Small moulding shops keep asking us for a way to take a mould off the rack, turn it over and set it on the press with one person and no crane. I'd like a hand-guided, air-balanced lifting arm on a floor-standing column, with powered tilting and turning at the tool. Figure on 40 a year and about €25,000 to build one. The customers have a fitter and plain machines, so wear parts should be things he can buy and change himself.

The moulds weigh up to 200 kg, are up to 220 mm thick and 260 mm tall, and have their centre up to 130 mm below the top face. Each has a lifting spigot on top: a 76 mm neck, 15 mm long, under an 82 mm collar, 15 mm high. The arm must take a mould whose top is anywhere from 0.5 to 1.6 m off the floor, out to 2 m from the column, all the way round. It should level the mould by 15° each way and turn it right over in 15 seconds. Moving a full load should take no more than 60 N by hand. Let go, and it stays put, even if someone bumps the load with 100 N. People will also hang on the handle, so allow 500 N there.

The base has to fit a 700 mm circle, apart from its cable, on a 250 mm concrete slab. We have 3.6 m of clear height. Keep the machine under 800 kg so a one-tonne truck can place it. There's air overhead, 6 bar at worst, and three-phase 220 V at 10 A from the wall. If air or power fails, the mould must neither drop nor come loose.

**Design reasoning**

**What the load does to the arm**

A 200 kg mould weighs 1,962 N. I allow 122 kg for the tool head, 65 kg for elbow and forearm, and 60 kg for the lifting bars. With the arm straight and the mould outboard, the column sees about 10 kN m. The elbow spindle sees about 4 kN m. These two moments size most of the steel.

**Standing on 700 mm**

A free-standing base could tip about an edge 0.35 m from the column's axis. It would need 10 / 0.35 = 29 kN of weight, almost 3 t, against a limit of 800 kg. So the base is anchored. Eight M20 resin anchors on a 520 mm circle go 170 mm into the slab, and the worst takes about 4 × 10 / (8 × 0.52) = 9.6 kN.

The column is a 194 × 10 mm S355 tube, 1,621 mm long. Stress is only 40 MPa, so stiffness decides: the top leans by 0.18° under full load. Any lean makes the hand-pushed joints run downhill. Six studs hold the column to the base and six jack screws plumb it.

**Lifting without tipping the tool**

A single lifting bar would tip the tool by 65° over the stroke. Two bars in a parallelogram keep it upright. They are 1,315 mm long, with pins 140 mm apart, and swing from -31.5° to +33.7°. That gives 1,315 × (0.5225 + 0.5543) = 1,416 mm of lift. Left alone, the lower bar would take thrust but no bending, so two links tie the bars 305 mm from the head and make both carry bending.

The pins take a horizontal couple of about 4.5 / 0.14 = 32 kN. The long head pins bend, so they run in spherical roller bearings; the short elbow pins run in needle bearings. The upper head pin moves 3 mm each way in a slot, which corrects the elbow axis by 1.2°.

**The cylinder**

Raising everything takes about 5,350 N m with the bars level. A 200 mm bore with a 40 mm rod pulls 18.1 kN at 6 bar. On the 325 mm tail that gives about 5,850 N m. A 160 mm bore would give about 3,650 N m and couldn't lift the mould. The cylinder's lever shortens at both ends of the stroke, but so does the load's, and at least 7% stays in hand throughout. The controller corrects the remaining difference from a lift sensor.

The cylinder is built to order with short caps. A spring-applied rod lock rated at 25 kN holds the roughly 16.5 kN in the rod when air fails. A blocking valve shuts the port, and an excess-flow valve limits a fall.

**Three joints pushed by hand**

Motors on slew, elbow and wrist would add three geared drives to a €25,000 machine and still have to yield to the operator. I leave these joints free, on pairs of tapered roller bearings with a locknut. At the slew the bearing centres are 140 mm apart, so each carries up to about 71 kN.

Each joint has a disc and its own caliper, all of one design. Springs apply 3,250 N and air releases it. On the 310 mm discs this holds 3,250 × 2 × 0.35 × 0.139 = 316 N m. The slew has the longest lever, 2.72 m to the middle of a hanging mould, and resists 116 N there. Elbow and wrist stop on polyurethane buffers; slew is endless.

**Tilting and turning**

The chuck hangs 237 mm to one side of the post, so a mould can turn over beside it. At 18° of tilt, with its centre 322 mm from the roll axis, the mould asks 1,962 × (0.237 × 0.951 + 0.467 × 0.309) = 725 N m. The cradle adds about 40. Roll asks 1,962 × 0.322 = 632 N m, plus roughly 17 for the tool.

Air cylinders would be springy under a load that swings over centre. I use double worm gearboxes of 1,200:1 with brake motors. A 550 W motor at 2,800 rpm gives 1.88 N m, and at about 38% efficiency that is roughly 850 N m. Output turns at 14°/s. Both output stages have aluminium-bronze wheels built to order. The tilt drive is rated at 850 N m, the roll drive at 710. The 35 mm tilt shaft sees 117 MPa at the 983 N m limit, and more at its keyway, so it is 42CrMo4.

**Holding the spigot**

A bought three-jaw air chuck has 12 mm of stroke per jaw. Nickel-plated top jaws hook under the collar. On the 76 mm neck they stop after 7 mm. Jaws shut on the 82 mm collar by mistake would stop at 7 - 3 = 4 mm, and a window of 2 to 10 mm would let them pass, so the controller must accept a grip only when both sensors read 6 to 8 mm. The sensors read the jaws off a 1:10 ramp, where neck and collar differ by only 0.3 mm, so this must be tested warm and cold. A check valve and safety springs keep the grip without air.

**Plate and tube**

Forty sets a year won't repay casting patterns at this price. The structure is mostly laser-cut plate, standard tube and turned pieces, welded or screwed together. Bearing seats in welded pieces are finished after welding. The forearm is 100 × 80 × 6 mm tube with side doublers near the elbow, where the tube alone would see about 77 MPa. Bearing spindles are tempered 42CrMo4. Sheet boxes are folded. Bearings, seals, gearboxes, valves and controls are bought.

**Getting power round an endless joint**

A cabinet on the column would send every signal through the slew. I hang it on the head instead, so only mains and earth pass a four-way slip ring. Air comes down from overhead. One 28 mm conduit holds the leads. It makes a loop in the head, runs in a duct under the lower bar and through the forearm, and loops again beside the post. Air tubes are strapped outside it.

**Building and servicing**

The base is anchored, then the column is bolted on and plumbed. The slew unit is built on the bench. Head, bars and cylinder follow, then the forearm with the finished tool, and last the cabinet. Grease nipples serve the pins and the slew, elbow, wrist and roll bearings. Pad wear is taken up by a screw reached through each brake's spring cup.

**Check against the brief**

- 200 kg at 6 bar: to be tested. At least 7% is in hand on estimated masses, before friction and pressure losses. If those take more, the cylinder needs a larger bore.
- Reach 2 m, all round: met, 2.26 m at the top of the stroke, where it is least, and the slew is endless.
- Mould top 0.5 to 1.6 m: met, 0.45 to 1.86 m.
- Levelling 15°: met with the mould hanging, 18° each way. Turned over, it falls short: the mould can tilt only 10° toward the post, by the limit in the next point. At 15° the gearbox's corner would reach 97 × 0.966 + 135 × 0.259 = 129 mm, past the mould's face at 127 mm. So the chuck must hang farther out, and the tilt drive's load be worked out again.
- Turning over in 15 s: to be tested. The drive takes 13 s, with the tilt level, but the hoses and leads to the chuck have to follow the half turn. A 220 mm mould then passes the tilt gearbox by 30 mm; at full tilt it can touch. The gearbox's corner lies 97 mm out and 135 mm up from the tilt axis. At 10° it reaches 97 × 0.985 + 135 × 0.174 = 119 mm toward the mould, whose face is at 237 - 110 = 127 mm, so 8 mm stay free. The controller must let the mould pass only within 10° of level. It must also keep the tilt toward the post to 10° until the mould hangs again, because a turned mould still stands beside the gearbox.
- Hand force 60 N: to be tested. With the loaded forearm square to the bars, the elbow axis leans by an estimated 1.2°, worth up to 34 N before friction. Up and down, 60 N is only 60 × 1,315 / 325 = 243 N at the rod, or 0.08 bar. Whether the cylinder's friction and the regulator's error stay below that has to be worked out.
- Bump of 100 N: to be tested. Sideways the slew holds about 104 N at the farthest corner of a turned mould, 3.05 m out, with the pads set and a friction of 0.35. After 1 mm of wear only about 92 N is left, so the slew needs stronger springs or a larger disc. Up and down the lift floats on its air and only friction resists, so a load that 60 N may move can't withstand 100 N. So the rod lock must shut whenever the operator lets go, and open only once the air is back at its last balancing pressure. A bump then adds 100 × 1,315 / 325 = 405 N to the roughly 16.5 kN in the rod, and the lock is rated at 25 kN. Its maker has to confirm that it may stop a moving rod that often.
- 500 N on the handle: to be tested. Pulled at one end, a single brace sees about 253 MPa, and the guard frame behind it, whose stress must still be calculated, has to carry the same pull.
- Base in 700 mm: met, 600 mm plus screw heads.
- Slab of 250 mm: deep enough, the anchors go 170 mm down. Whether its concrete holds 9.6 kN an anchor isn't shown, and needs checking against the maker's tables.
- Spigot: the jaws fit, and close on the neck after 7 of their 12 mm. Half turned, the mould pries at them with at least 1,962 × 0.13 = 255 N m, and their hold against that is still to be calculated.
- Wear parts he can buy: missed in part. Bearings, seals and buffers are stock items, but the brake pads are cut from friction sheet and the worm wheels and lift cylinder are built to order. We could keep cut pads, cylinder seals and complete exchange gearboxes on the shelf for him, which ties up some money. The buyer has yet to say whether that will do.
- Height 3.6 m: met, under 3.17 m with the arm raised.
- Mass 800 kg: estimated at 700 kg, to be weighed.
- Mains 220 V, 10 A: not shown. The machine takes 1.5 kW, but its two inverters may draw 2 × 6.3 = 12.6 A for a minute, so the controller must never run both motors at once.
- Air or power failure: locks and check valves are provided, to be proof-tested.
- €25,000: not costed, and to be priced before release. Common calipers, plate and tube, and unpowered swivels serve it.

Some weak spots remain. The gearbox ratings are calculated and need the suppliers' confirmation, as does the chuck's 9 kN per jaw. The folded forearm can meet the raised bars. That can crush a hand and can't stay, so safe folding is missed. A second dog on the elbow disc must end the fold sooner, and the arm will fold less, and to one side only. The dog's angle has to be worked out, and with it a new parking position and the conduit's loop at the elbow. With a full load, the air receiver gives only about a fifth of a stroke if a 7 bar supply fails, and less than a tenth at 6 bar. The cabinet door may yield if it is pulled hard against its open stop, so it needs a stay.

The model that follows doesn't have the second elbow dog, the chuck farther out, the stronger slew brake or the door's stay yet. Its control notes lack the narrow grip window, the tilt limits, the bar on running both motors at once and the rod lock's closing when the operator lets go. I won't release it without them.

design.py (build123d, millimetres) builds the pieces and their assembly, and ends with product, the parts list, where each made piece names the folder of its shop programs. Its other words: bodies: what moves as one, the first standing still; joins: how the copies of a body hold; joints: a tree, each at 0 in the pose drawn; stops: copies that meet at the end of a range; loops: pins that close a linkage; couples: gears, screws, belts and cables; springs: their two ends; cables: drawn only; order: each copy with the way it comes from, and how far; show: about six seconds of the product at work; stands: false if it is held, hung or bolted down; mounted: what a wall, door or bench holds; beside: lies by the product; yearly: how many are made in a year; spec: the ratings, loads, sizes and flows of such a product; drives: what moves each axis; tools: tool points with their payload; unit: two parts of one bought reducer or screw; tolerances: datums, sizes and fits that matter, by piece. Part 1 of 7:

FILE: design.py
"""Air-balanced column manipulator for 200 kg, with motor tilt and roll and a three-jaw chuck."""

from collections import defaultdict, namedtuple
from math import acos, asin, atan2, cos, degrees, hypot, radians, sin, sqrt, tan

from build123d import *


# ---------------------------------------------------------------- axes and pose
PIN_Z, PIN_GAP = 2360, 140  # upper head pin, and the lower one under it
BAR, TAIL, TIE_AT = 1315, 325, 305  # along the bars from the head pins
LIFT = -31.5
TAIL_CRANK = 3  # it evens the balance over the stroke
ELBOW_OUT, FOREARM, FOREARM_DROP = 120, 1045, 156
FOREARM_TURN, POST_TURN, ROLLED = -9, -7, 30
POST_DROP, ROLL_DROP, CHUCK_OUT = 592, 145, 237
TILT_RANGE, JAW_STROKE = 18, 12
PAYLOAD = 200  # a mould that is to roll right over is 246 wide along the chuck arm at most, with its centre up to 340 from the roll axis

# ---------------------------------------------------------------- screws (ISO 261, 273, 4762, 4032): class 10.9 from M8 up, set with thread locker
PITCH = {4: 0.7, 5: 0.8, 6: 1, 8: 1.25, 10: 1.5, 12: 1.75, 16: 2, 20: 2.5}
CLEAR = {4: 4.5, 5: 5.5, 6: 6.6, 8: 9, 10: 11, 12: 13.5, 16: 17.5, 20: 22}
CORE = {4: 3.3, 5: 4.2, 6: 5, 8: 6.8, 10: 8.5, 12: 10.2, 16: 14, 20: 17.5}
CAP_HEAD = {4: 7, 5: 8.5, 6: 10, 8: 13, 10: 16, 12: 18, 16: 24}
KEY_SIZE = {4: 3, 5: 4, 6: 5, 8: 6, 10: 8, 12: 10, 16: 14}
FLATS = {10: 16, 12: 18, 16: 24, 20: 30}
NUT_HEIGHT = {10: 8.4, 12: 10.8, 20: 18}
SUNK_HEAD, DRILL_POINT = 2.24, 140

# ---------------------------------------------------------------- bearings, seals and locknuts
Ring = namedtuple("Ring", "bore outside width")
# outside and inside are rows of (diameter, z where it ends); blend is (z, radius) of a fillet at the foot of a shoulder
Turned = namedtuple("Turned", "start outside inside edge blend", defaults=((), 1, None))
SLEW_BEARING, SLEW_SEAL, SLEW_NUT = Ring(85, 130, 29), Ring(100, 130, 12), Ring(85, 110, 16)  # 32017 X
ELBOW_BEARING, ELBOW_SEAL, ELBOW_NUT = Ring(60, 95, 23), Ring(75, 95, 10), Ring(60, 80, 15)  # 32012 X
WRIST_BEARING, WRIST_SEAL, WRIST_NUT = Ring(45, 75, 20), Ring(55, 75, 8), Ring(45, 65, 14)  # 32009 X
TILT_BEARING, TILT_SHIM, NILOS_T = Ring(35, 62, 18), Ring(50, 62, 1), 0.3  # 32007 X, DIN 988
TILT_CAGE_D, TILT_CAGE_ROOM = 54, 4  # the room that the cage of a 32007 X needs behind its cup
HEAD_BEARING, HEAD_THRUST_D = Ring(35, 72, 23), 45  # 22207 E: it swivels with the pin's bending; the washer bears on its inner ring alone
PIVOT_BEARING, TIE_BEARING = Ring(35, 45, 30), Ring(25, 32, 20)  # NK 35/30, HK 2520
SLEW_PITCH, ELBOW_PITCH, WRIST_PITCH = 2, 2, 1.5
PLAY, PRESS, SLIDING, THRUST_T, END_PLAY = 0.05, 0.03, 0.02, 1, 0.8
SLEW_CUP, ELBOW_CUP, WRIST_CUP = (b.outside - PRESS for b in (SLEW_BEARING, ELBOW_BEARING, WRIST_BEARING))  # N7
# g6, ground: a swivel's load turns with its spindle, so the cones slide on as in a wheel hub, and the nut sets the preload
SLEW_JOURNAL, ELBOW_JOURNAL, WRIST_JOURNAL = (b.bore - SLIDING for b in (SLEW_BEARING, ELBOW_BEARING, WRIST_BEARING))
TILT_CUP, TILT_JOURNAL, ROLL_JOURNAL = TILT_BEARING.outside - 0.01, TILT_BEARING.bore + 0.01, WRIST_BEARING.bore + 0.01  # K7 and k5
PIN_D, PIN_L, PIN_DEPTH, PINS = 6, 16, 13, 4  # ISO 2338 dowels that carry torque across a flange
EDGE_BREAK = 0.3  # milled on the cut edges of large plates that a hand meets

# ---------------------------------------------------------------- base and column
BASE_D, BASE_H, SKIRT_T, LID_T, SKIRT_SCREW_Z, SKIRT_SCREW_TURN = 600, 100, 3, 6, 20, 45
FLOOR_D, FLOOR_T, LOBE_R, ANCHOR_PCD, ANCHORS = 591, 40, 100, 520, 8
CABLE_WAY, CABLE_SLOT, CABLE_HOLE = 105, 50, 120  # bearing and sizes of the mains entry
PEDESTAL_D, PEDESTAL_BORE, STUD_DEPTH = 450, 300, 35
FOOT_D, FOOT_T, STUD_PCD, JACK_PCD, STUDS = 470, 20, 400, 410, 6
LID_BORE = FOOT_D + 4
STUD_START, GUSSET_START, JACK_START = 12, 42, 53
COLUMN_D, COLUMN_WALL, COLUMN_TOP, COLUMN_FLANGE_T = 194, 10, 1781, 40
COLUMN_LENGTH = COLUMN_TOP - COLUMN_FLANGE_T - BASE_H - FOOT_T
GUSSET_R, GUSSET_H, GUSSET_T, GUSSET_TOE = 215, 370, 12, 12
DUCT_W, DUCT_H, DUCT_L, DUCT_T, DUCT_AT, DUCT_TURN = 80, 45, 600, 2, (-168, 560), -9  # floor duct
Case = namedtuple("Case", "width height depth")
SWITCH, SWITCH_Z, SWITCH_SCREW, SWITCH_HOLE = Case(100, 130, 70), 1150, (34, 52), 44  # the isolator, on the column's far side
CHANNEL_T, CHANNEL_LEG = 4, 26
SWITCH_Y = sqrt((COLUMN_D / 2) ** 2 - (SWITCH.width / 2 - CHANNEL_T) ** 2) + CHANNEL_LEG

# ---------------------------------------------------------------- slew unit, from the column's top
SLEW_SPIGOT, SLEW_PCD, SLEW_SCREWS, SLEW_FLANGE_T = 160, 192, 8, 24
SLEW_LOW, SLEW_HIGH, SLEW_TOP, SLEW_END = 39, 150, 194, -10  # bearing shoulders and the housing's ends
HEAD_Z, HEAD_SPIGOT, HEAD_PCD, HEAD_SCREWS, CABLE_BORE = 2012, 80, 148, 8, 36
SPINDLE_TOP = HEAD_Z - COLUMN_TOP
SLEW_DISC_PCD, SLEW_COVER_PCD, SLEW_COVER_T, SLEW_ACCESS_D = 145, 145, 5, 20
SLIP_D, SLIP_PCD, SLIP_Z, STANDPIPE_TOP, MAINS_D = 30, 62, SPINDLE_TOP + 8, 230, 16  # the slip ring sits on the spindle, inside the head
COLUMN_FLANGE = Turned(-COLUMN_FLANGE_T, [(226, 0)], [(SLEW_SPIGOT, 0)])
SLEW_HOUSING = Turned(SLEW_END, [(SLEW_SPIGOT - 0.3, 0), (222, SLEW_FLANGE_T), (160, SLEW_TOP)],
                      [(SLEW_CUP, SLEW_LOW), (118, SLEW_HIGH), (SLEW_CUP, SLEW_TOP)])
SLEW_THREAD = (-8, 8)  # M85 x 2
SLEW_SPINDLE = Turned(SLEW_THREAD[0], [(85, SLEW_THREAD[1]), (82, 13), (SLEW_JOURNAL, SLEW_HIGH + SLEW_BEARING.width), (SLEW_SEAL.bore, 208),
                                       (172, SPINDLE_TOP), (HEAD_SPIGOT - PLAY, SLIP_Z)], [(CABLE_BORE, SLIP_Z)], 1.5)

# ---------------------------------------------------------------- brakes: the caliper from the pads' axis and the disc's middle
# Disc springs apply each brake with 3250 N, and air lifts the piston off from 4.6 bar: 316 N m on slew and elbow, 248 on the wrist. They are drawn applied.
# The moving pad sits on a screw in the piston, which is set for the full stroke: it goes 2 back and 4 forward, for the scatter of disc and pads and for wear.
# Left unset, 1 mm of wear leaves 2890 N. The float takes up the disc's run-out and the bracket's fold.
DISC_T, DISC_D, WRIST_DISC_D, PAD_IN, DOG_IN, DOG_HOLES, WRIST_DOG_HOLES = 6, 310, 250, 16, 16, 12, 24
CALIPER_HALF, CALIPER_BACK, CALIPER_MOUNT, CALIPER_CAP_Z, CALIPER_CAP_T = 55, 62, 34, -30, 6
CALIPER_THROAT, CALIPER_DECK, CALIPER_FLOOR, BRIDGE_X, BRIDGE_R, ANVIL_HALF = 26, -13, -19, 19, 10, 20  # the dog's nut passes over the deck
GUIDE_D, GUIDE_L, GUIDE_AT, FLOAT = 18, 80, (48, 42), 3.5  # the caliper floats so far each way on two guides, so that both pads press
PISTON_D, STEM_D, PAD_T, BRAKE_STROKE = 100, 32, 4, 1.5
PAD_D, PAD_SEAT, PISTON_BACK = STEM_D - 0.5, DISC_T / 2 + PAD_T, CALIPER_CAP_Z + BRAKE_STROKE
CALIPER_GAP, THROAT_Z = PAD_SEAT - CALIPER_DECK, (PAD_SEAT + CALIPER_DECK) / 2
DISC_SPRING, DISC_SPRINGS, SPRING_FREE, SPRING_FITTED = Ring(31, 63, 1.8), 6, 4.15, 3.2  # DIN 2093 C 63, in series
SPRING_SEAT, SPRING_ROOM = PISTON_BACK - DISC_SPRINGS * SPRING_FITTED, DISC_SPRING.outside + 1
PISTON_RING, STEM_RING, PISTON_RING_Z, STEM_RING_Z = (94, 3), (28, 2), -24.5, -16  # O-rings, squeezed by 12 and 15%
PISTON_LEAD, STEM_LEAD, RING_LEAD_ANGLE = 2, 1.2, 20  # ISO 3601-2 lead-ins, wider at the mouth than the rings; tumbling rounds their edges
RING_BORES = [(PISTON_D, CALIPER_CAP_Z, PISTON_LEAD), (STEM_D, CALIPER_FLOOR, STEM_LEAD)]
CAP_SCREWS = [(x, s * y) for x, y in ((-44, 44), (54, 20)) for s in (-1, 1)]
CALIPER_GUIDE = Turned(CALIPER_MOUNT - GUIDE_L, [(22, CALIPER_CAP_Z - CALIPER_CAP_T - FLOAT), (GUIDE_D - PLAY, CALIPER_MOUNT)], [(10.5, CALIPER_MOUNT)], 0.5)
BRAKE_PISTON = Turned(PISTON_BACK,
                      [(PISTON_D - 0.1, PISTON_RING_Z - 2), (94.7, PISTON_RING_Z + 2), (PISTON_D - 0.1, CALIPER_FLOOR - BRAKE_STROKE),
                       (STEM_D - 0.1, STEM_RING_Z - 1.5), (28.6, STEM_RING_Z + 1.5), (STEM_D - 0.1, CALIPER_DECK + 0.5)], edge=0.5)
PAD_THREAD, PAD_SLOT = (-39, -14.5), (2, 2.5)  # M12, and the width and depth of the driver's slot
PAD_SCREW = Turned(PAD_THREAD[0], [(12, PAD_THREAD[1]), (9.4, PAD_THREAD[1] + 4), (PAD_D, -PAD_SEAT)], edge=0.5)
SPRING_CUP = Turned(-52, [(76, CALIPER_CAP_Z - CALIPER_CAP_T)], [(30, SPRING_SEAT), (SPRING_ROOM, CALIPER_CAP_Z - CALIPER_CAP_T)], 0.5)
BRAKE_TUBE, CHUCK_TUBE, SUPPLY_HOSE, FEED_HOSE, LIFT_HOSE, ELBOW_FITTING = 4, 6, 12, 16, 18, 18

# ---------------------------------------------------------------- end stops: a dog on the disc meets the buffers of a block that stands round the caliper's anvil
DOG_D, DOG_H, DOG_FLOOR, ELBOW_DOG, WRIST_DOG = 24, 19, 9, 39, 85  # the dogs' bearings on their discs
STOP_DOG = Turned(0, [(DOG_D, DOG_H)], [(CLEAR[10], DOG_FLOOR), (CAP_HEAD[10] + 2, DOG_H)], 0.5)
STOP_T, STOP_HALF, STOP_X, STOP_SCREW = 25, 32, (-50, 8), (-35, 18)
# The loaded forearm brings 13 J at 0.3 m/s and 36 J at 0.5; the elbow's buffer takes them in 5 and 8 mm.
BUFFER_D, BUFFER_AT, BUFFER_STUD, ELBOW_BUFFER, WRIST_BUFFER = 25, (-15.5, 17), 10, 25, 10

# ---------------------------------------------------------------- head
SIDE_T, HEAD_HALF, HEAD_FRONT, HEAD_TOP, HEAD_REAR = 12, 123, -112, 2535, 490
HEAD_OUT = HEAD_HALF + SIDE_T
CHEEK_FRONT, CHEEK_Z, CHEEK_TOP, CHEEK_CUT, CHEEK_STEP = 185, 1796, 2462, 50, 40
HEAD_FLOOR_T, HEAD_FLOOR_REAR, HEAD_TOP_T, HEAD_TOP_Z = 25, 202, 20, 2505
FLOOR_SCREW_X, TOP_SCREW_X = (-90, 0, 90, 168), (-90, 90)
TIE_BARS, TIE_BAR_D = [(203, 1878), (466, 1858), (466, 2442)], 22
GUARD_HOLES = [(x, 1960) for x in (213, 290, 367)]
FRONT_T, WINDOW_W, WINDOW_Z, FRONT_SCREW_Y = 3, 116, (2048, 2492), 90
SIDE_HOLE_Z, SIDE_HOLE_D, PIN_SLOT = 2100, 50, 6
STRAP_W, STRAP_T, STRAP_ENDS = 70, 20, (45, 51)
BLOCK_X, BLOCK_Z, BLOCK_W, BLOCK_H, BLOCK_SCREW = 78, 2390, 25, 50, 17
BLOCK_SPIGOT, BLOCK_SPIGOT_L = 16, 10  # it takes the upper bar's pull into the side plate
DOWEL_D, DOWEL_L, DOWEL_DEPTH, DOWEL_X = 12, 30, 21, (-65, 143)  # they share the arm's moment with the floor's screws
AIR_HOLE, AIR_HOLE_D = (411, 2385), 34
RECEIVER_X, RECEIVER_Z, RECEIVER_D, RECEIVER_H, RECEIVER_FEET = 300, 2270, 170, 460, (100, 160)

# ---------------------------------------------------------------- lift cylinder, from its trunnions
# It is built to order with short caps, and is no ISO 15552 cylinder: only its tie rods' square, its pilot and its rod thread have that standard's sizes.
TRUNNION_X, TRUNNION_Z, TRUNNION_D, TRUNNION_THREAD, SHOULDER = 300, 1820, 25, 20, 25
LUG_W, LUG_T, LUG_TOP, LUG_BOTTOM, LUG_SCREW_X, BUSH_D = 190, 20, 22, -34, 75, 32
LUG_Y = HEAD_OUT + 0.5
MOUNT_W, MOUNT_T, MOUNT_PILOT = 225, 25, 75
BORE, BARREL_D, ROD_D, STROKE, CYLINDER_CAP, TIE_ROD_AT = 200, 208, 40, 350, 210, 87.5
FRONT_CAP_Z, FRONT_CAP_T, REAR_CAP_T, PISTON_T = LUG_BOTTOM - MOUNT_T, 36, 22, 20
BARREL_TOP = FRONT_CAP_Z - FRONT_CAP_T
BARREL_END = BARREL_TOP - STROKE - PISTON_T
ROD_THREAD, EYE_REACH, EYE_D, EYE_W, EYE_THREAD, ROD_NUT_H = 36, 125, 80, 43, 56, 18  # ISO 8139 eye, M36 x 2
ROD_LOCK_D, ROD_LOCK_L, ROD_LOCK_FLANGE = 130, 150, 16

# ---------------------------------------------------------------- parallelogram
BAR_W, BAR_H, BAR_WALL, BAR_R, HUB_D, HEAD_HUB_D, COPE = 80, 60, 8, 12, 60, 88, 10
BAR_VENT_AT, BAR_VENT_D = 160, 9
TAIL_T, TAIL_ROOT, TAIL_END, TAIL_LAP, TAIL_TIP = 15, 64, 36, 130, 24
ROOT_T, ROOT_HALF, ROOT_LAP, ROOT_TIP = 8, 43, 180, 35
ROOT_R, ROOT_BLEND = 54, 20  # the root plate's boss round the hub
RUN_SIDE, RUN_WALL, RUN_FROM, RUN_TO = 40, 2, 195, 1085  # cable duct under the lower bar
RUN_Z = -(BAR_H + RUN_SIDE) / 2
LINK_W, LINK_T, LINK_Y, SLEEVE_D = 56, 12, 49, 40
END_WASHER_D, END_WASHER_T, PIN_THREAD = 55, 6, 28
GREASE_WAY, GREASE_HOLE, HEAD_GREASE_Z = 8, 3, 96  # from the nipples through the pins to the bearings
ELBOW_HALF, ELBOW_T = 55, 15
HEAD_PIN_HALF, ELBOW_PIN_HALF, TIE_PIN_HALF = HEAD_OUT + STRAP_T, ELBOW_HALF + ELBOW_T, LINK_Y + LINK_T
TAIL_PIN_HALF = BAR_W / 2 + TAIL_T
HEAD_HUB_HALF, ELBOW_HUB_HALF, SLEEVE_HALF = (half - THRUST_T - END_PLAY / 2 for half in (HEAD_HALF, ELBOW_HALF, LINK_Y))
HEAD_HUB, ELBOW_HUB, TIE_SLEEVE = (
    Turned(-half, [(d, half)], [(b.outside - PRESS, b.width - half), (neck, half - b.width), (b.outside - PRESS, half)], 0.5)
    for half, d, b, neck in ((HEAD_HUB_HALF, HEAD_HUB_D, HEAD_BEARING, 64), (ELBOW_HUB_HALF, HUB_D, PIVOT_BEARING, 38), (SLEEVE_HALF, SLEEVE_D, TIE_BEARING, 28)))
HEAD_PIN, ELBOW_PIN, TAIL_PIN, TIE_PIN = (
    Turned(-half, [(b.bore - PLAY, half)])
    for half, b in ((HEAD_PIN_HALF, PIVOT_BEARING), (ELBOW_PIN_HALF, PIVOT_BEARING), (TAIL_PIN_HALF, PIVOT_BEARING), (TIE_PIN_HALF, TIE_BEARING)))
END_WASHER = Turned(0, [(END_WASHER_D, END_WASHER_T)], [(CLEAR[16], END_WASHER_T)], 0.5)
EYE_SPACER = Turned(0, [(45, (BAR_W - EYE_W - END_PLAY) / 2)], [(35.5, (BAR_W - EYE_W - END_PLAY) / 2)], 0.5)
TIE_BAR = Turned(-HEAD_HALF, [(TIE_BAR_D, HEAD_HALF)], edge=0.5)

# ---------------------------------------------------------------- elbow, from its axis at the lower pin's height
HUB_HALF, HUB_BOTTOM, HUB_TOP, ELBOW_LOW, ELBOW_HIGH = 58, -73, 52, -38, 12
ELBOW_OUTLINE, ELBOW_R = [(-HUB_HALF, HUB_BOTTOM), (68, HUB_BOTTOM), (163, -15), (163, 215), (-HUB_HALF, 60)], 42
HUB_SCREWS = [(x, z) for x in (-42, 42) for z in (-57, -17, 23)]
# Three blind dowels a side carry the forearm's moment from the block into the plates, and the screws only hold the plates on
HUB_DOWELS, HUB_DOWEL_D, HUB_DOWEL_L, HUB_DOWEL_IN, HUB_DOWEL_ZONE = [(42, -37), (42, 3), (-42, -37)], 16, 26, 16, 0.02
HUB_DOWEL_SLIP = HUB_DOWEL_D + SLIDING  # they are pressed into the block, and the plates slide on
HUB_CAP_T, HUB_CAP_SCREW, ELBOW_DISC_Z, ELBOW_DISC_PCD = 6, 46, -84, 98
ELBOW_FLANGE_D, ELBOW_FLANGE_T, ELBOW_FLANGE_Z, ELBOW_PCD, ELBOW_SCREWS, ELBOW_SPIGOT = 185, 21, -141, 144, 8, 60
BRACKET_T, BRACKET_W, BRACKET_UP, BRACKET_R, BRACKET_SCREW = 10, 2 * CALIPER_HALF, 72, 12, (40, 3)
ELBOW_THREAD, ELBOW_COLLAR, ELBOW_PILOT, ELBOW_SHOULDER, ELBOW_BLEND = (36, 51), 112, 80, -74, 4  # M60 x 2
ELBOW_SPINDLE = Turned(ELBOW_FLANGE_Z - 6, [(ELBOW_SPIGOT - PLAY, ELBOW_FLANGE_Z), (ELBOW_FLANGE_D, ELBOW_FLANGE_Z + ELBOW_FLANGE_T), (ELBOW_COLLAR, ELBOW_DISC_Z),
                                            (ELBOW_PILOT, ELBOW_SHOULDER), (ELBOW_JOURNAL, 31), (57, ELBOW_THREAD[0]), (60, ELBOW_THREAD[1])],
                       edge=1.5, blend=(ELBOW_SHOULDER, ELBOW_BLEND))
SEAL_RING = Turned(ELBOW_SHOULDER, [(ELBOW_SEAL.bore, ELBOW_LOW - ELBOW_BEARING.width)],
                   [(ELBOW_BEARING.bore + 2 * ELBOW_BLEND, ELBOW_SHOULDER + ELBOW_BLEND), (ELBOW_BEARING.bore + PLAY, ELBOW_LOW - ELBOW_BEARING.width)], 0.5)
ELBOW_BORE = [(ELBOW_CUP, ELBOW_LOW), (85, ELBOW_HIGH), (ELBOW_CUP, HUB_TOP)]

# ---------------------------------------------------------------- forearm and wrist, from the forearm's top
FORE_W, FORE_H, FORE_WALL, FORE_R, FORE_REAR, FORE_COPE = 80, 100, 6, 12, -93, 22
FORE_FLANGE_T, FORE_CAP_T, RIB_T, RIB_X, DOUBLER_T = ELBOW_FLANGE_Z + FOREARM_DROP, 3, 10, -28, 6
DOUBLER = [(70, -12), (380, -12), (585, -38), (595, -88), (70, -88)]
FORE_INLET_X, FORE_OUTLET_X, FORE_HOLE_D = 35, 820, 54
WRIST_D, WRIST_PLATE_R, WRIST_PLATE_L, WRIST_TOP_T, WRIST_BOTTOM_T = 88, 52, 172, 15, 10
WRIST_LOW, WRIST_HIGH, WRIST_TOP, WRIST_END, WRIST_DISC_PCD, WRIST_PIN_Z = -80, -2, 43, -FORE_H - WRIST_BOTTOM_T, 66, 68
WRIST_DISC_Z = WRIST_TOP_T + CALIPER_MOUNT - DISC_T / 2
WRIST_FLANGE_D, WRIST_FLANGE_Z, WRIST_FLANGE_T, ADAPTER_T, WRIST_SPIGOT, WRIST_PCD, WRIST_SCREWS = 115, -172, 25, 22, 40, 90, 8
SHAFT_D, HUB_PIN_D, WRIST_THREAD, WRIST_CAP_Z = 35, 10, (19, 33), 82  # M45 x 1.5
WRIST_HOUSING = Turned(WRIST_END, [(WRIST_D, WRIST_TOP)], [(WRIST_CUP, WRIST_LOW), (66, WRIST_HIGH), (WRIST_CUP, WRIST_TOP)])
WRIST_SPINDLE = Turned(WRIST_FLANGE_Z - 5, [(WRIST_SPIGOT - PLAY, WRIST_FLANGE_Z), (WRIST_FLANGE_D, WRIST_FLANGE_Z + WRIST_FLANGE_T),
                                            (WRIST_SEAL.bore, WRIST_LOW - WRIST_BEARING.width), (WRIST_JOURNAL, 15), (42.5, WRIST_THREAD[0]),
                                            (45, WRIST_THREAD[1]), (SHAFT_D - PLAY, WRIST_CAP_Z)])
WRIST_HUB = Turned(WRIST_THREAD[1], [(WRIST_SEAL.bore, WRIST_DISC_Z + DISC_T), (78, WRIST_CAP_Z)], [(SHAFT_D, WRIST_CAP_Z)])
WRIST_ADAPTER = Turned(-ADAPTER_T - 5, [(WRIST_SPIGOT - PLAY, -ADAPTER_T), (WRIST_FLANGE_D, 0)], [(25, -7), (WRIST_SPIGOT, 0)], 1.5)

# ---------------------------------------------------------------- post, guard and handle, from the tilt axis
POST, POST_WALL, POST_R, POST_FLANGE_D, POST_FLANGE_T = 60, 6, 9, 112, 15
POST_TOP = POST_DROP + WRIST_FLANGE_Z - ADAPTER_T - POST_FLANGE_T
FORK_R, FORK_T, FORK_TOP, FORK_CAP_T, FORK_FRONT_T, FORK_FRONT_Z, FORK_PCD, FORK_SCREWS = 48, 10, 50, 12, 6, -27, 82, 6
FORK_GAP, FORK_BORE, FORK_PIN_ANGLES = POST - 2 * FORK_T, 68, (60, 120, 240, 300)
RAIL, RAIL_WALL, RAIL_R, GUARD_HALF, GUARD_TOP, GUARD_H = 25, 2, 4, 273, 342, 182
BRACE_LEAD, BRACE_R, BRACE_SLOPE, BRACE_RUN = 40, 75, 72, 500
HANDLE_D, HANDLE_HALF, HANDLE_TOP, HANDLE_H, HANDLE_R, HANDLE_Y = 25, 258, 195, 468, 50, -370
CROSS_H, CROSS_TOP, SHELF_T, TAB_T, TAB_Z, TAB_H = 50, 120, 4, 6, -175, 30
BUTTON_BOX, GAUGE_BOX, BOX_T, BACK_T, BACK_LIP, BOX_SCREW_IN = Case(120, 306, 60), Case(162, 108, 60), 2, 4, 28, 18
BOX_X, BOX_Z, GAUGE_Z = 174, CROSS_TOP - 0.5 - BUTTON_BOX.height / 2, 112
BUTTON_Z, BUTTON_HOLE = [109 - 45 * k for k in range(6)], 22.5  # IEC 60947 22 mm operators
LEAD_AT, STOP_LEAD_AT, LEAD_HOLE, SOCKET_D, MOTOR_SOCKET_D, SOCKET_L = (0, -138), (-26, -138), 14, 12, 23, 9  # M12 and M23 plugs
METER_AT, METER_CUT, GAUGE_AT, GAUGE_HOLE = (-30, 0), (68, 36), (46, 0), 42
SOCKET_X, SOCKET_Z, BULKHEAD_X = range(-60, 41, 20), 33, 61  # on the gauge box's back
MAIN_D, MAIN_GLAND, ANCHOR_AT, ANCHOR_W, ANCHOR_T = 28, 32, (-80, 134), 50, 6  # the main conduit, and the tab on the post that holds its end

# ---------------------------------------------------------------- worm units (NMRV 050 on 090 for the tilt, 040 on 090 for the roll) and motors, from the output axis
WORM_HALF, WORM_END, WORM_CENTRES, WORM_BELOW, WORM_ABOVE, WORM_PCD, WORM_HUB_D, WORM_HUB_HALF = 65, 97, 90, 103, 135, 130, 50, 70
FIRST_OUT = 184.5
# The small stage's case: mid is its middle, from the output axis toward the worm; half reaches the adapter's face, and seat the motor's
FirstCase = namedtuple("FirstCase", "centres mid height length half boss neck seat bolt relief")
NMRV_040 = FirstCase(40, 10, 122, 100, 39, 86, 52, 70, 6.5, 0)
NMRV_050 = FirstCase(50, 12, 144, 120, 46, 100, 60, 80, 8.5, 5)  # behind the tilt's large stage
Wheel = namedtuple("Wheel", "teeth d face room")  # on a worm of one start; d is its pitch diameter, room the diameter of its chamber
WormUnit = namedtuple("WormUnit", "first small large")
TILT_UNIT = WormUnit(NMRV_050, Wheel(40, 76, 18, 84), Wheel(30, 144, 34, 162))  # the output wheel has coarse, wide teeth of aluminium bronze
ROLL_UNIT = WormUnit(NMRV_040, Wheel(30, 58, 18, 64), Wheel(40, 148, 30, 162))  # the output wheel is of aluminium bronze, on a slim, steep worm
UNITS = {"tilt": TILT_UNIT, "roll": ROLL_UNIT}
MOTOR_D, MOTOR_FLANGE_D, COWL_D, COWL_Z, MOTOR_H = 100, 106, 112, 125, 240
Key = namedtuple("Key", "width height length depth")
WORM_SPIGOT, WORM_SPIGOT_H = 110, 3
WORM_KEY, TILT_KEY, HANGER_KEY = Key(10, 8, 125, 5), Key(10, 8, 160, 5), Key(16, 10, 45, 6)  # DIN 6885 A, A and B
CAP_D, CAP_H, CAP_FLOOR, CAP_GAP, FLAG_D, FLAG_Z = 120, 42, 6, 2, 14, 20
SHAFT_CAP = Turned(0, [(CAP_D, CAP_H)], [(CAP_D - 10, CAP_H - CAP_FLOOR), (0, CAP_H)], 1.5)
SENSOR_R, SENSOR_FOOT, SENSOR_T, SENSOR_W = 75, 30, 3, 30

# ---------------------------------------------------------------- tilt: sleeve and cover from the fork's cheek, the shaft from the post's middle
TILT_SEAT, TILT_COLLAR, SLEEVE_SPIGOT, SLEEVE_FOOT, SLEEVE_END, SLEEVE_FLANGE_T, TILT_COVER_T = 52, 24, 4, 26, 85, 10, 20
TILT_OUT = TILT_COLLAR + NILOS_T + TILT_BEARING.width  # the cups' backs; a shim behind the cover's cup sets the play
TILT_IN, TILT_X = TILT_OUT - POST / 2, POST / 2 + SLEEVE_END + WORM_HALF
TILT_SLEEVE = Turned(-SLEEVE_SPIGOT, [(FORK_BORE - PLAY, 0), (2 * FORK_R, SLEEVE_FOOT), (62, SLEEVE_END - SLEEVE_FLANGE_T), (160, SLEEVE_END)],
                     [(TILT_CUP, TILT_IN), (52, SLEEVE_END - WORM_SPIGOT_H - 0.5), (WORM_SPIGOT + PLAY, SLEEVE_END)], 0.5)
TILT_COVER = Turned(-SLEEVE_SPIGOT, [(FORK_BORE - PLAY, 0), (2 * FORK_R, TILT_COVER_T)],
                    [(TILT_CUP, TILT_IN + TILT_SHIM.width), (TILT_CAGE_D, TILT_IN + TILT_CAGE_ROOM), (0, TILT_COVER_T)], 0.5)
TILT_END = TILT_X + WORM_HALF + CAP_GAP + CAP_H - CAP_FLOOR
TILT_SHAFT = Turned(-42, [(TILT_JOURNAL, -TILT_COLLAR), (TILT_SEAT - PLAY, TILT_COLLAR), (TILT_JOURNAL, 43), (SHAFT_D - PLAY, TILT_END)], edge=0.5)
HANGER_KEYSEAT = HANGER_KEY._replace(length=2 * TILT_COLLAR + HANGER_KEY.width + 2)  # right through the collar
TILT_KEYSEAT = TILT_KEY._replace(length=TILT_KEY.length + 2 * TILT_KEY.width)  # open at the shaft's end, where the key is pushed in
TILT_KEYSEAT_Z = TILT_END - TILT_KEY.length / 2 + TILT_KEY.width
HANGER_KEYWAY = TILT_SEAT / 2 + HANGER_KEY.height - HANGER_KEY.depth + 0.3
HANGER_T, HANGER_R, HANGER_NECK, HANGER_FOOT_T, SADDLE_T, SADDLE_D, HANGER_SCREW = 38, 40, 40, 12, 15, 110, 31
HORN_TIP, HORN_SLOT = 65, 54  # the hanger's horn ends the tilt against the ends of a slot in the fork's cap
SADDLE_SKIRT = 25  # how far the saddle reaches down round the roll housing
HANGER_SET_TURN = -70  # the set screw that centres the hanger in the fork

# ---------------------------------------------------------------- roll, along its axis from the post's middle
ROLL_D, ROLL_REAR, ROLL_FLANGE_T, ROLL_LOW, ROLL_HIGH, ROLL_FRONT = 92, -60, 12, -18, 50, 80
HANGER_DROP = ROLL_DROP - ROLL_D / 2 - SADDLE_T - HANGER_FOOT_T
SHIELD_T, SHIELD_R, SHIELD_HALF, SHIELD_LEG, SHIELD_Z = 6, 8, 94, 62, (-80, 95)
ROLL_Y = ROLL_REAR - SHIELD_T - WORM_HALF
ROLL_THREAD, ROLL_FACE, ROLL_FACE_T = (-53, -39), 98, 14  # M45 x 1.5
ROLL_END = ROLL_Y - WORM_HALF - CAP_GAP - CAP_H + CAP_FLOOR
ROLL_HOUSING = Turned(ROLL_REAR, [(152, ROLL_REAR + ROLL_FLANGE_T), (ROLL_D, ROLL_FRONT)], [(WRIST_CUP, ROLL_LOW), (66, ROLL_HIGH), (WRIST_CUP, ROLL_FRONT)])
ROLL_SHAFT = Turned(ROLL_END, [(SHAFT_D - PLAY, ROLL_THREAD[0]), (45, ROLL_THREAD[1]), (42.5, -35), (WRIST_JOURNAL, ROLL_HIGH - 2),
                               (ROLL_JOURNAL, ROLL_HIGH + WRIST_BEARING.width), (WRIST_SEAL.bore, ROLL_FACE - ROLL_FACE_T), (POST_FLANGE_D, ROLL_FACE),
                               (WRIST_SPIGOT - PLAY, ROLL_FACE + 5)])
ARM_FLANGE_T, ARM_END, ARM_CAP_T, CHUCK_DISC_D, CHUCK_DISC_T, CHUCK_PCD, CHUCK_SCREWS, CHUCK_SPARE = 12, 332, 3, 230, 12, 180, 4, 8.5
ARM_SCREW_ANGLES, ARM_ACCESS_D = (-104, -76, -14, 14, 76, 104), 12  # beside the tube's flats, clear of its weld
GEAR_SCREW_ANGLES = range(90, 271, 45)  # the lower half of a worm unit's holes, where a driver passes the fork

# ---------------------------------------------------------------- chuck, downward from its mounting face
CHUCK_D, CHUCK_H, CHUCK_SCALLOP, JAWS, JAW_START = 220, 105, 22, 3, -70
JAW_IN, JAW_OUT, JAW_W, JAW_FOOT, JAW_FOOT_T, JAW_H, JAW_PROUD = 40, 108, 30, 52, 18, 42, 2
TOP_JAW_IN, TOP_JAW_W, TOP_JAW_T, TOP_JAW_NOSE, TOP_JAW_H, TOP_JAW_R, JAW_SCREW_X = 45, 40, 20, 16, 40, 2, (74, 96)
JAW_LIP, JAW_HOOK, JAW_RELIEF, TENON_W, TENON_H, TENON_X = 12, 4, 20, 8, 3, sum(JAW_SCREW_X) / 2
JAW_LEAD, JAW_LEAD_ANGLE = 5, 30  # the lead-in that finds the spigot

# ---------------------------------------------------------------- cabinet, beside the head
CABINET, CABINET_X, CABINET_Z, CABINET_T, SPACER_H = Case(278, 511, 60), 299, 2271, 2, 13
CABINET_Y = -HEAD_OUT - SPACER_H
CABINET_SCREWS = [(x, z) for x in (-105, 85) for z in (-228, 228)]
CABINET_GLANDS, MAIN_GLAND_Z, GLAND_OUT, GLAND_D = (173, -53, -222), 39, 30, 25  # lift hose, pilot lines and mains; main conduit
DOOR_HALF, DOOR_Y, DOOR_DEPTH, DOOR_CUT, DOOR_SLOPE, DOOR_H = 144, -200, 135, 36, 30, 517
HINGE_D, HINGE_L, HINGE_IN, HINGE_Z = 12, 40, 1, (-195, 195)  # the axis lies at the door's edge, so that the door lifts off its seal
LOCK_OUT, LOCK_Z, LOCK_D, LOCK_FLATS, LOCK_L, CAM_W, CAM_T = 70, 9, 22, 20, 32, 16, 4
HOOK_R, HOOK_W, KEEPER_W, KEEPER_LIP, KEEPER_BAR, KEEPER_WINDOW = 24, 9, 20, 20, 9, 10
DOOR_SEAL_T, DOOR_SEAL_W = 4, 8
PANEL_X, PANEL_W, PANEL_H, PANEL_T, CABINET_EARTH = 5, 252, 486, 4, (119, -38)
RAIL_Z, RAIL_L, RAIL_SCREW = (CABINET_GLANDS[0], 40, -130), 244, 115  # EN 60715 rails, 35 x 7.5
RAIL_BASE = CABINET_T + SPACER_H + PANEL_T
# No air is let out inside: pilot regulator, valve island and load regulator each exhaust through the roof. Place along it, and tube
EXHAUSTS, EXHAUST_OUT, EXHAUST_WALL, EXHAUST_IN = [(-36, FEED_HOSE), (64, 8), (112, 8)], 36, 3, 12
PLUG_D, PLUG_X, PLUG_Y = 6, 120, 70  # blanked holes near both edges of the cabinet's floor
SPACER = Turned(0, [(20, SPACER_H)], [(CLEAR[8], SPACER_H)], 0.5)

# ---------------------------------------------------------------- places
UP, DOWN, RIGHT, LEFT, FAR, NEAR = (0, 0, 1), (0, 0, -1), (1, 0, 0), (-1, 0, 0), (0, 1, 0), (0, -1, 0)
ON_Z = (Align.CENTER, Align.CENTER, Align.MIN)
UNDER_Z = (Align.CENTER, Align.CENTER, Align.MAX)
XZ, YZ, FLIP, SIDES = Location(Plane.XZ), Location(Plane.YZ), Rot(180, 0, 0), (-1, 1)


def at(x, y, z, way=UP, along=None):
    """A place whose z points the given way."""
    return Location(Plane((x, y, z), x_dir=along or (FAR if abs(way[0]) == 1 else RIGHT), z_dir=way))


def polar(r, angle):
    return r * cos(radians(angle)), r * sin(radians(angle))


def circle(pcd, count, z, way=UP, start=0):
    """Places on a bolt circle."""
    return [at(*polar(pcd / 2, start + 360 * k / count), z, way) for k in range(count)]


def square(half, z, way=UP):
    return [at(x * half, y * half, z, way) for x in SIDES for y in SIDES]


def pin_places(pcd, z, way=UP):
    """Dowels between the screws of a disc."""
    return circle(pcd, PINS, z, way, 22.5)


TAIL_EYE = polar(TAIL, TAIL_CRANK)
EYE_X, EYE_Z = TAIL * cos(radians(TAIL_CRANK - LIFT)) - TRUNNION_X, PIN_Z + TAIL * sin(radians(TAIL_CRANK - LIFT)) - TRUNNION_Z
ROD_OUT, TRUNNION_OUT = hypot(EYE_X, EYE_Z), hypot(TRUNNION_X, PIN_Z - TRUNNION_Z)
TAIL_TO_TRUNNION = TAIL_CRANK + degrees(atan2(PIN_Z - TRUNNION_Z, TRUNNION_X))  # seen from the upper pin, with the bars level
LIFT_TOP = TAIL_TO_TRUNNION - degrees(acos((TAIL**2 + TRUNNION_OUT**2 - (ROD_OUT - STROKE) ** 2) / (2 * TAIL * TRUNNION_OUT)))
ELBOW_DISC_MID, WRIST_DISC_MID = ELBOW_DISC_Z + DISC_T / 2, WRIST_DISC_Z + DISC_T / 2
BRACKET_Z = ELBOW_DISC_MID + CALIPER_MOUNT
BOX_BACK_Y = HANDLE_Y + BUTTON_BOX.depth
BRACE_Y, BRACE_Z = -POST / 2 - RAIL, GUARD_TOP - RAIL / 2


def brace_back(z):
    """Where the brace's sloping face toward the operator lies at this height."""
    slope = radians(BRACE_SLOPE)
    r = BRACE_R + RAIL / 2
    return BRACE_Y - BRACE_LEAD - r * sin(slope) - (BRACE_Z - BRACE_R + r * cos(slope) - z) / tan(slope)


# ---------------------------------------------------------------- features that many pieces share
def drilled(d, depth):
    Cylinder(d / 2, depth, align=UNDER_Z, mode=Mode.SUBTRACT)


def pointed(d, depth, angle=DRILL_POINT):
    """A blind hole that ends in the drill's point."""
    point = d / 2 / tan(radians(angle / 2))
    drilled(d, depth)
    with Locations((0, 0, -depth)):
        Cone(0, d / 2, point, align=UNDER_Z, mode=Mode.SUBTRACT)


def tapped(m, depth):
    """A blind thread; its core hole runs two pitches deeper."""
    drilled(m, depth)
    pointed(CORE[m], depth + 2 * PITCH[m])


def countersunk(m, depth):
    head = SUNK_HEAD * m
    drilled(CLEAR[m], depth)
    Cone(CLEAR[m] / 2, head / 2, (head - CLEAR[m]) / 2, align=UNDER_Z, mode=Mode.SUBTRACT)


def counterbored(m, sunk, depth):
    drilled(CLEAR[m], depth)
    drilled(CAP_HEAD[m] + 2, sunk)


def filled(rows):
    """The rows of an outside face with its grooves filled; a fit's allowance is no groove."""
    sizes = [d for d, _ in rows]
    tops = [min(max(sizes[:k + 1]), max(sizes[k:])) for k in range(len(rows))]
    return [(top if top - d > 0.1 else d, z) for top, (d, z) in zip(tops, rows)]


def grooves(profile):
    """(root diameter, from, to, diameter at the mouth) of each groove."""
    starts = [profile.start, *(z for _, z in profile.outside)]
    return [(d, a, b, top) for (d, b), (top, _), a in zip(profile.outside, filled(profile.outside), starts) if d < top]

def contour(start, rows, edge, inside=False):
    """(radius, z) along a stepped face, with a chamfer on each corner that stands out."""
    rows = [row for row, after in zip(rows, [*rows[1:], None]) if not after or after[0] != row[0]]
    way, points = (-1 if inside else 1), []
    for k, (d, end) in enumerate(rows):
        r, begin = d / 2, rows[k - 1][1] if k else start
        before, after = (edge if j in (-1, len(rows)) else min(edge, way * (d - rows[j][0]) / 4) for j in (k - 1, k + 1))
        points += [(r - way * before, begin), (r, begin + before)] if before > 0.2 and d else [(r, begin)]
        points += [(r, end - after), (r - way * after, end)] if after > 0.2 and d else [(r, end)]
    return points


def half_section(profile):
    """The sketch that a turned piece is revolved from."""
    outside = contour(profile.start, filled(profile.outside), profile.edge)
    inside = contour(profile.start, profile.inside or [(0, profile.outside[-1][1])], profile.edge, True)
    with BuildSketch(Plane.XZ) as sketch:
        Polygon(*outside, *inside[::-1], align=None)
        for d, begin, end, top in grooves(profile):
            with Locations((d / 2, begin)):
                Rectangle((top - d) / 2, end - begin, align=Align.MIN, mode=Mode.SUBTRACT)
        if profile.blend:
            z, r = profile.blend
            fillet(sketch.vertices().sort_by_distance((0, z, 0))[0], r)
    return sketch.sketch


def outline(points, radii=None, plane=Plane.XY):
    """A polygon; radii rounds the corners that it numbers."""
    with BuildSketch(plane) as sketch:
        with BuildLine():
            Polyline(*points, close=True)
        make_face()
        for k, r in (radii or {}).items():
            fillet(sketch.vertices().sort_by_distance((*points[k], 0))[0], r)
    return sketch.sketch


def folded(points, t, r, plane):
    """The section of a bent sheet: the points run along its outside, which lies on their right."""
    path = [Vector(*p) for p in points]
    normals = [(b - a).normalized().rotate(Axis.Z, 90) for a, b in zip(path, path[1:])]
    normals = [normals[0], *normals, normals[-1]]
    inner = [p + (m + n) * (t / (1 + m.dot(n))) for p, m, n in zip(path, normals, normals[1:])]
    bends = range(1, len(path) - 1)
    return outline([(p.X, p.Y) for p in path + inner[::-1]], {**{k: r + t for k in bends}, **{2 * len(path) - 1 - k: r for k in bends}}, plane)


def box_section(w, h, wall, r, plane=Plane.XY):
    with BuildSketch(plane) as sketch:
        RectangleRounded(w, h, r)
        RectangleRounded(w - 2 * wall, h - 2 * wall, r - wall, mode=Mode.SUBTRACT)
    return sketch.sketch


def annulus(outside, bore, plane=Plane.XY):
    with BuildSketch(plane) as sketch:
        Circle(outside / 2)
        Circle(bore / 2, mode=Mode.SUBTRACT)
    return sketch.sketch


def keyseat(key, d, z):
    """The sketch of a keyseat's floor, on the +x side of a shaft."""
    with BuildSketch(Plane((d / 2 - key.depth, 0, z), x_dir=UP, z_dir=RIGHT)) as sketch:
        SlotOverall(key.length, key.width)
    return sketch.sketch


def tray(case, t):
    """A sheet tray, open toward +z; the two end flanges have ears that close the corners."""
    w, h, bend = case.width / 2, case.height / 2, 2 * t
    with BuildPart() as part:
        extrude(folded([(-w, case.depth), (-w, 0), (w, 0), (w, case.depth)], t, t, Plane.XZ), amount=h - bend, both=True)
        extrude(folded([(-h, case.depth), (-h, 0), (h, 0), (h, case.depth)], t, t, Plane.YZ), amount=w - bend, both=True)
        with Locations(*[(0, s * (h - t / 2), bend + t) for s in SIDES]):
            Box(case.width, t, case.depth - bend - t, align=ON_Z)
    return part.part


def plain_turned(profile):
    with BuildPart() as part:
        revolve(half_section(profile), Axis.Z)
    return part.part


def plain_plate(w, h, t, r=2):
    with BuildPart() as part:
        with BuildSketch():
            RectangleRounded(w, h, r)
        extrude(amount=t)
    return part.part


# ---------------------------------------------------------------- base and column
SKIRT_SCREWS = [at(*polar(BASE_D / 2, a), SKIRT_SCREW_Z, (*polar(1, a), 0), UP) for a in (CABLE_WAY - SKIRT_SCREW_TURN, CABLE_WAY + SKIRT_SCREW_TURN)]
COLUMN_HOLE = at(0, COLUMN_D / 2, SWITCH_Z - BASE_H - FOOT_T, FAR)


def make_floor_plate():
    """Two lobes on its rim reach the skirt, so that the skirt's screws clamp on solid metal."""
    with BuildPart() as part:
        with BuildSketch():
            Circle(FLOOR_D / 2)
            with Locations([polar(BASE_D / 2 - SKIRT_T - LOBE_R, CABLE_WAY + s * SKIRT_SCREW_TURN) for s in SIDES]):
                Circle(LOBE_R)
            Circle(CABLE_HOLE / 2, mode=Mode.SUBTRACT)
            Rectangle(FLOOR_D, CABLE_SLOT, rotation=CABLE_WAY, align=(Align.MIN, Align.CENTER), mode=Mode.SUBTRACT)
        extrude(amount=FLOOR_T)
        with Locations(circle(ANCHOR_PCD, ANCHORS, FLOOR_T, start=CABLE_WAY + 180 / ANCHORS)):
            drilled(CLEAR[20], FLOOR_T)
        with Locations([place * Pos(0, 0, -SKIRT_T) for place in SKIRT_SCREWS]):
            tapped(6, 16)
    return part.part


def make_pedestal():
    with BuildPart() as part:
        extrude(annulus(PEDESTAL_D, PEDESTAL_BORE), amount=BASE_H - FLOOR_T)
        with Locations(circle(STUD_PCD, STUDS, BASE_H - FLOOR_T, start=STUD_START)):
            tapped(20, STUD_DEPTH)
    return part.part


def make_base_skirt():
    height = BASE_H - LID_T
    with BuildPart() as part:
        extrude(annulus(BASE_D, BASE_D - 2 * SKIRT_T), amount=height)
        with Locations(Rot(0, 0, CABLE_WAY) * Pos(BASE_D / 2, 0, 0)):
            Box(CABLE_SLOT, CABLE_SLOT, FLOOR_T, align=ON_Z, mode=Mode.SUBTRACT)
        with Locations(SKIRT_SCREWS):
            drilled(CLEAR[6], 2 * SKIRT_T)
    return part.part


def make_base_lid():
    """It lifts over the column's foot with the skirt, and lays the anchors open."""
    with BuildPart() as part:
        extrude(annulus(BASE_D, LID_BORE), amount=LID_T)
    return part.part


def make_column_foot():
    with BuildPart() as part:
        extrude(annulus(FOOT_D, SLEW_SPIGOT), amount=FOOT_T)
        with Locations(circle(STUD_PCD, STUDS, FOOT_T, start=STUD_START)):
            drilled(CLEAR[20], FOOT_T)
        with Locations(circle(JACK_PCD, STUDS, FOOT_T, start=JACK_START)):
            drilled(12, FOOT_T)
    return part.part


def make_column_tube():
    with BuildPart() as part:
        extrude(annulus(COLUMN_D, COLUMN_D - 2 * COLUMN_WALL), amount=COLUMN_LENGTH)
        with Locations(COLUMN_HOLE):
            drilled(SWITCH_HOLE, 2 * COLUMN_WALL)
    return part.part


def switch_screws(z):
    return [at(x * SWITCH_SCREW[0], y * SWITCH_SCREW[1], z) for x in SIDES for y in SIDES]


def make_isolator_channel():
    w = SWITCH.width / 2
    with BuildPart() as part:
        extrude(folded([(-w, CHANNEL_LEG), (-w, 0), (w, 0), (w, CHANNEL_LEG)], CHANNEL_T, CHANNEL_T, Plane.XZ), amount=SWITCH.height / 2, both=True)
        with Locations((0, 0, CHANNEL_T)):
            drilled(SWITCH_HOLE, CHANNEL_T)
        with Locations(switch_screws(CHANNEL_T)):
            drilled(5, CHANNEL_T)
    return part.part


def make_column_gusset():
    reach = GUSSET_R - COLUMN_D / 2
    with BuildPart() as part:
        extrude(outline([(0, 0), (reach, 0), (reach, GUSSET_TOE), (GUSSET_TOE / 2, GUSSET_H), (0, GUSSET_H)]), amount=GUSSET_T)
    return part.part


def make_column_flange():
    with BuildPart() as part:
        revolve(half_section(COLUMN_FLANGE), Axis.Z)
        with Locations(circle(SLEW_PCD, SLEW_SCREWS, 0)):
            tapped(12, 24)
    return part.part


def make_floor_duct():
    w = DUCT_W / 2
    with BuildPart() as part:
        extrude(folded([(-w, DUCT_H), (-w, 0), (w, 0), (w, DUCT_H)], DUCT_T, DUCT_T, Plane.XZ), amount=DUCT_L)
    return part.part


# ---------------------------------------------------------------- slew unit
# Each housing's grease nipple feeds the room between its two bearings. The wrist's upper seal has its lip outward, and lets the surplus out
SLEW_NIPPLE = Rot(0, 0, 180 / SLEW_SCREWS) * at(0, SLEW_HOUSING.outside[-1][0] / 2, (SLEW_LOW + SLEW_HIGH) / 2, FAR)
WRIST_NIPPLE, ROLL_NIPPLE = at(WRIST_D / 2, 0, (WRIST_LOW + WRIST_HIGH) / 2, RIGHT), at(-ROLL_D / 2, 0, (ROLL_LOW + ROLL_HIGH) / 2, LEFT)
NIPPLE_HOLE = 30


def make_slew_housing():
    with BuildPart() as part:
        revolve(half_section(SLEW_HOUSING), Axis.Z)
        with Locations(circle(SLEW_PCD, SLEW_SCREWS, SLEW_FLANGE_T)):
            drilled(CLEAR[12], SLEW_FLANGE_T)
        with Locations(circle(SLEW_DISC_PCD, 8, SLEW_TOP)):
            tapped(6, 13)
        with Locations(circle(SLEW_COVER_PCD, 4, SLEW_END, DOWN)):
            tapped(5, 10)
        with Locations(SLEW_NIPPLE):
            drilled(6, NIPPLE_HOLE)
    return part.part


def make_slew_spindle():
    with BuildPart() as part:
        revolve(half_section(SLEW_SPINDLE), Axis.Z)
        with Locations(circle(HEAD_PCD, HEAD_SCREWS, SPINDLE_TOP, start=22.5)):
            drilled(12, 25)
        with Locations(circle(SLIP_PCD, 4, SLIP_Z)):
            tapped(5, 10)
    return part.part


def make_slew_cover():
    with BuildPart() as part:
        extrude(annulus(SLEW_SPIGOT - 2, MAINS_D + 5), amount=SLEW_COVER_T)
        with Locations(circle(SLEW_COVER_PCD, 4, SLEW_COVER_T)):
            drilled(CLEAR[5], SLEW_COVER_T)
    return part.part


def make_standpipe():
    """It rises through the spindle, and keeps the slip ring's rotor still."""
    with BuildPart() as part:
        extrude(box_section(RAIL, RAIL, RAIL_WALL, RAIL_R), amount=STANDPIPE_TOP - SLEW_END)
    return part.part


# ---------------------------------------------------------------- brakes
def brake_disc(d, bore, pcd, screw, dog, dog_hole, more, dog_holes=DOG_HOLES):
    """A disc with countersunk fixings, a ring of holes for the stop dog, and more holes: (diameter, places)."""
    with BuildPart() as part:
        extrude(annulus(d, bore), amount=DISC_T)
        with Locations(circle(pcd, 8, DISC_T)):
            countersunk(screw, DISC_T)
        for hole, places in ((dog_hole, circle(d - 2 * DOG_IN, dog_holes, DISC_T, start=dog)), more):
            with Locations(places):
                drilled(hole, DISC_T)
    return part.part


def make_slew_disc():
    """The housing's screws and their driver pass through it."""
    return brake_disc(DISC_D, SLEW_SEAL.bore + 6, SLEW_DISC_PCD, 6, 0, CLEAR[10], (SLEW_ACCESS_D, circle(SLEW_PCD, SLEW_SCREWS, DISC_T)))


def make_elbow_disc():
    return brake_disc(DISC_D, ELBOW_PILOT + 0.4, ELBOW_DISC_PCD, 6, ELBOW_DOG, CLEAR[10], (PIN_D, pin_places(ELBOW_DISC_PCD, DISC_T)))


def make_wrist_disc():
    """It lies face down; the dog screws into it."""
    return brake_disc(WRIST_DISC_D, WRIST_SEAL.bore + 0.4, WRIST_DISC_PCD, 4, -WRIST_DOG, 10, (PIN_D, circle(WRIST_DISC_PCD, PINS, DISC_T, start=-22.5)),
                      WRIST_DOG_HOLES)


def caliper_screws(z, way):
    return [at(GUIDE_AT[0], s * GUIDE_AT[1], z, way) for s in SIDES]


def stop_screws(z, way):
    return [at(STOP_SCREW[0], s * STOP_SCREW[1], z, way) for s in SIDES]


BRAKE_PORT = at(CALIPER_BACK, 0, CALIPER_FLOOR, RIGHT)
MOUNT_THREADS = caliper_screws(CALIPER_MOUNT, DOWN) + stop_screws(CALIPER_MOUNT, DOWN)
BUFFER_SEATS = [at(BUFFER_AT[0], s * STOP_HALF, BUFFER_AT[1], (0, s, 0)) for s in SIDES]
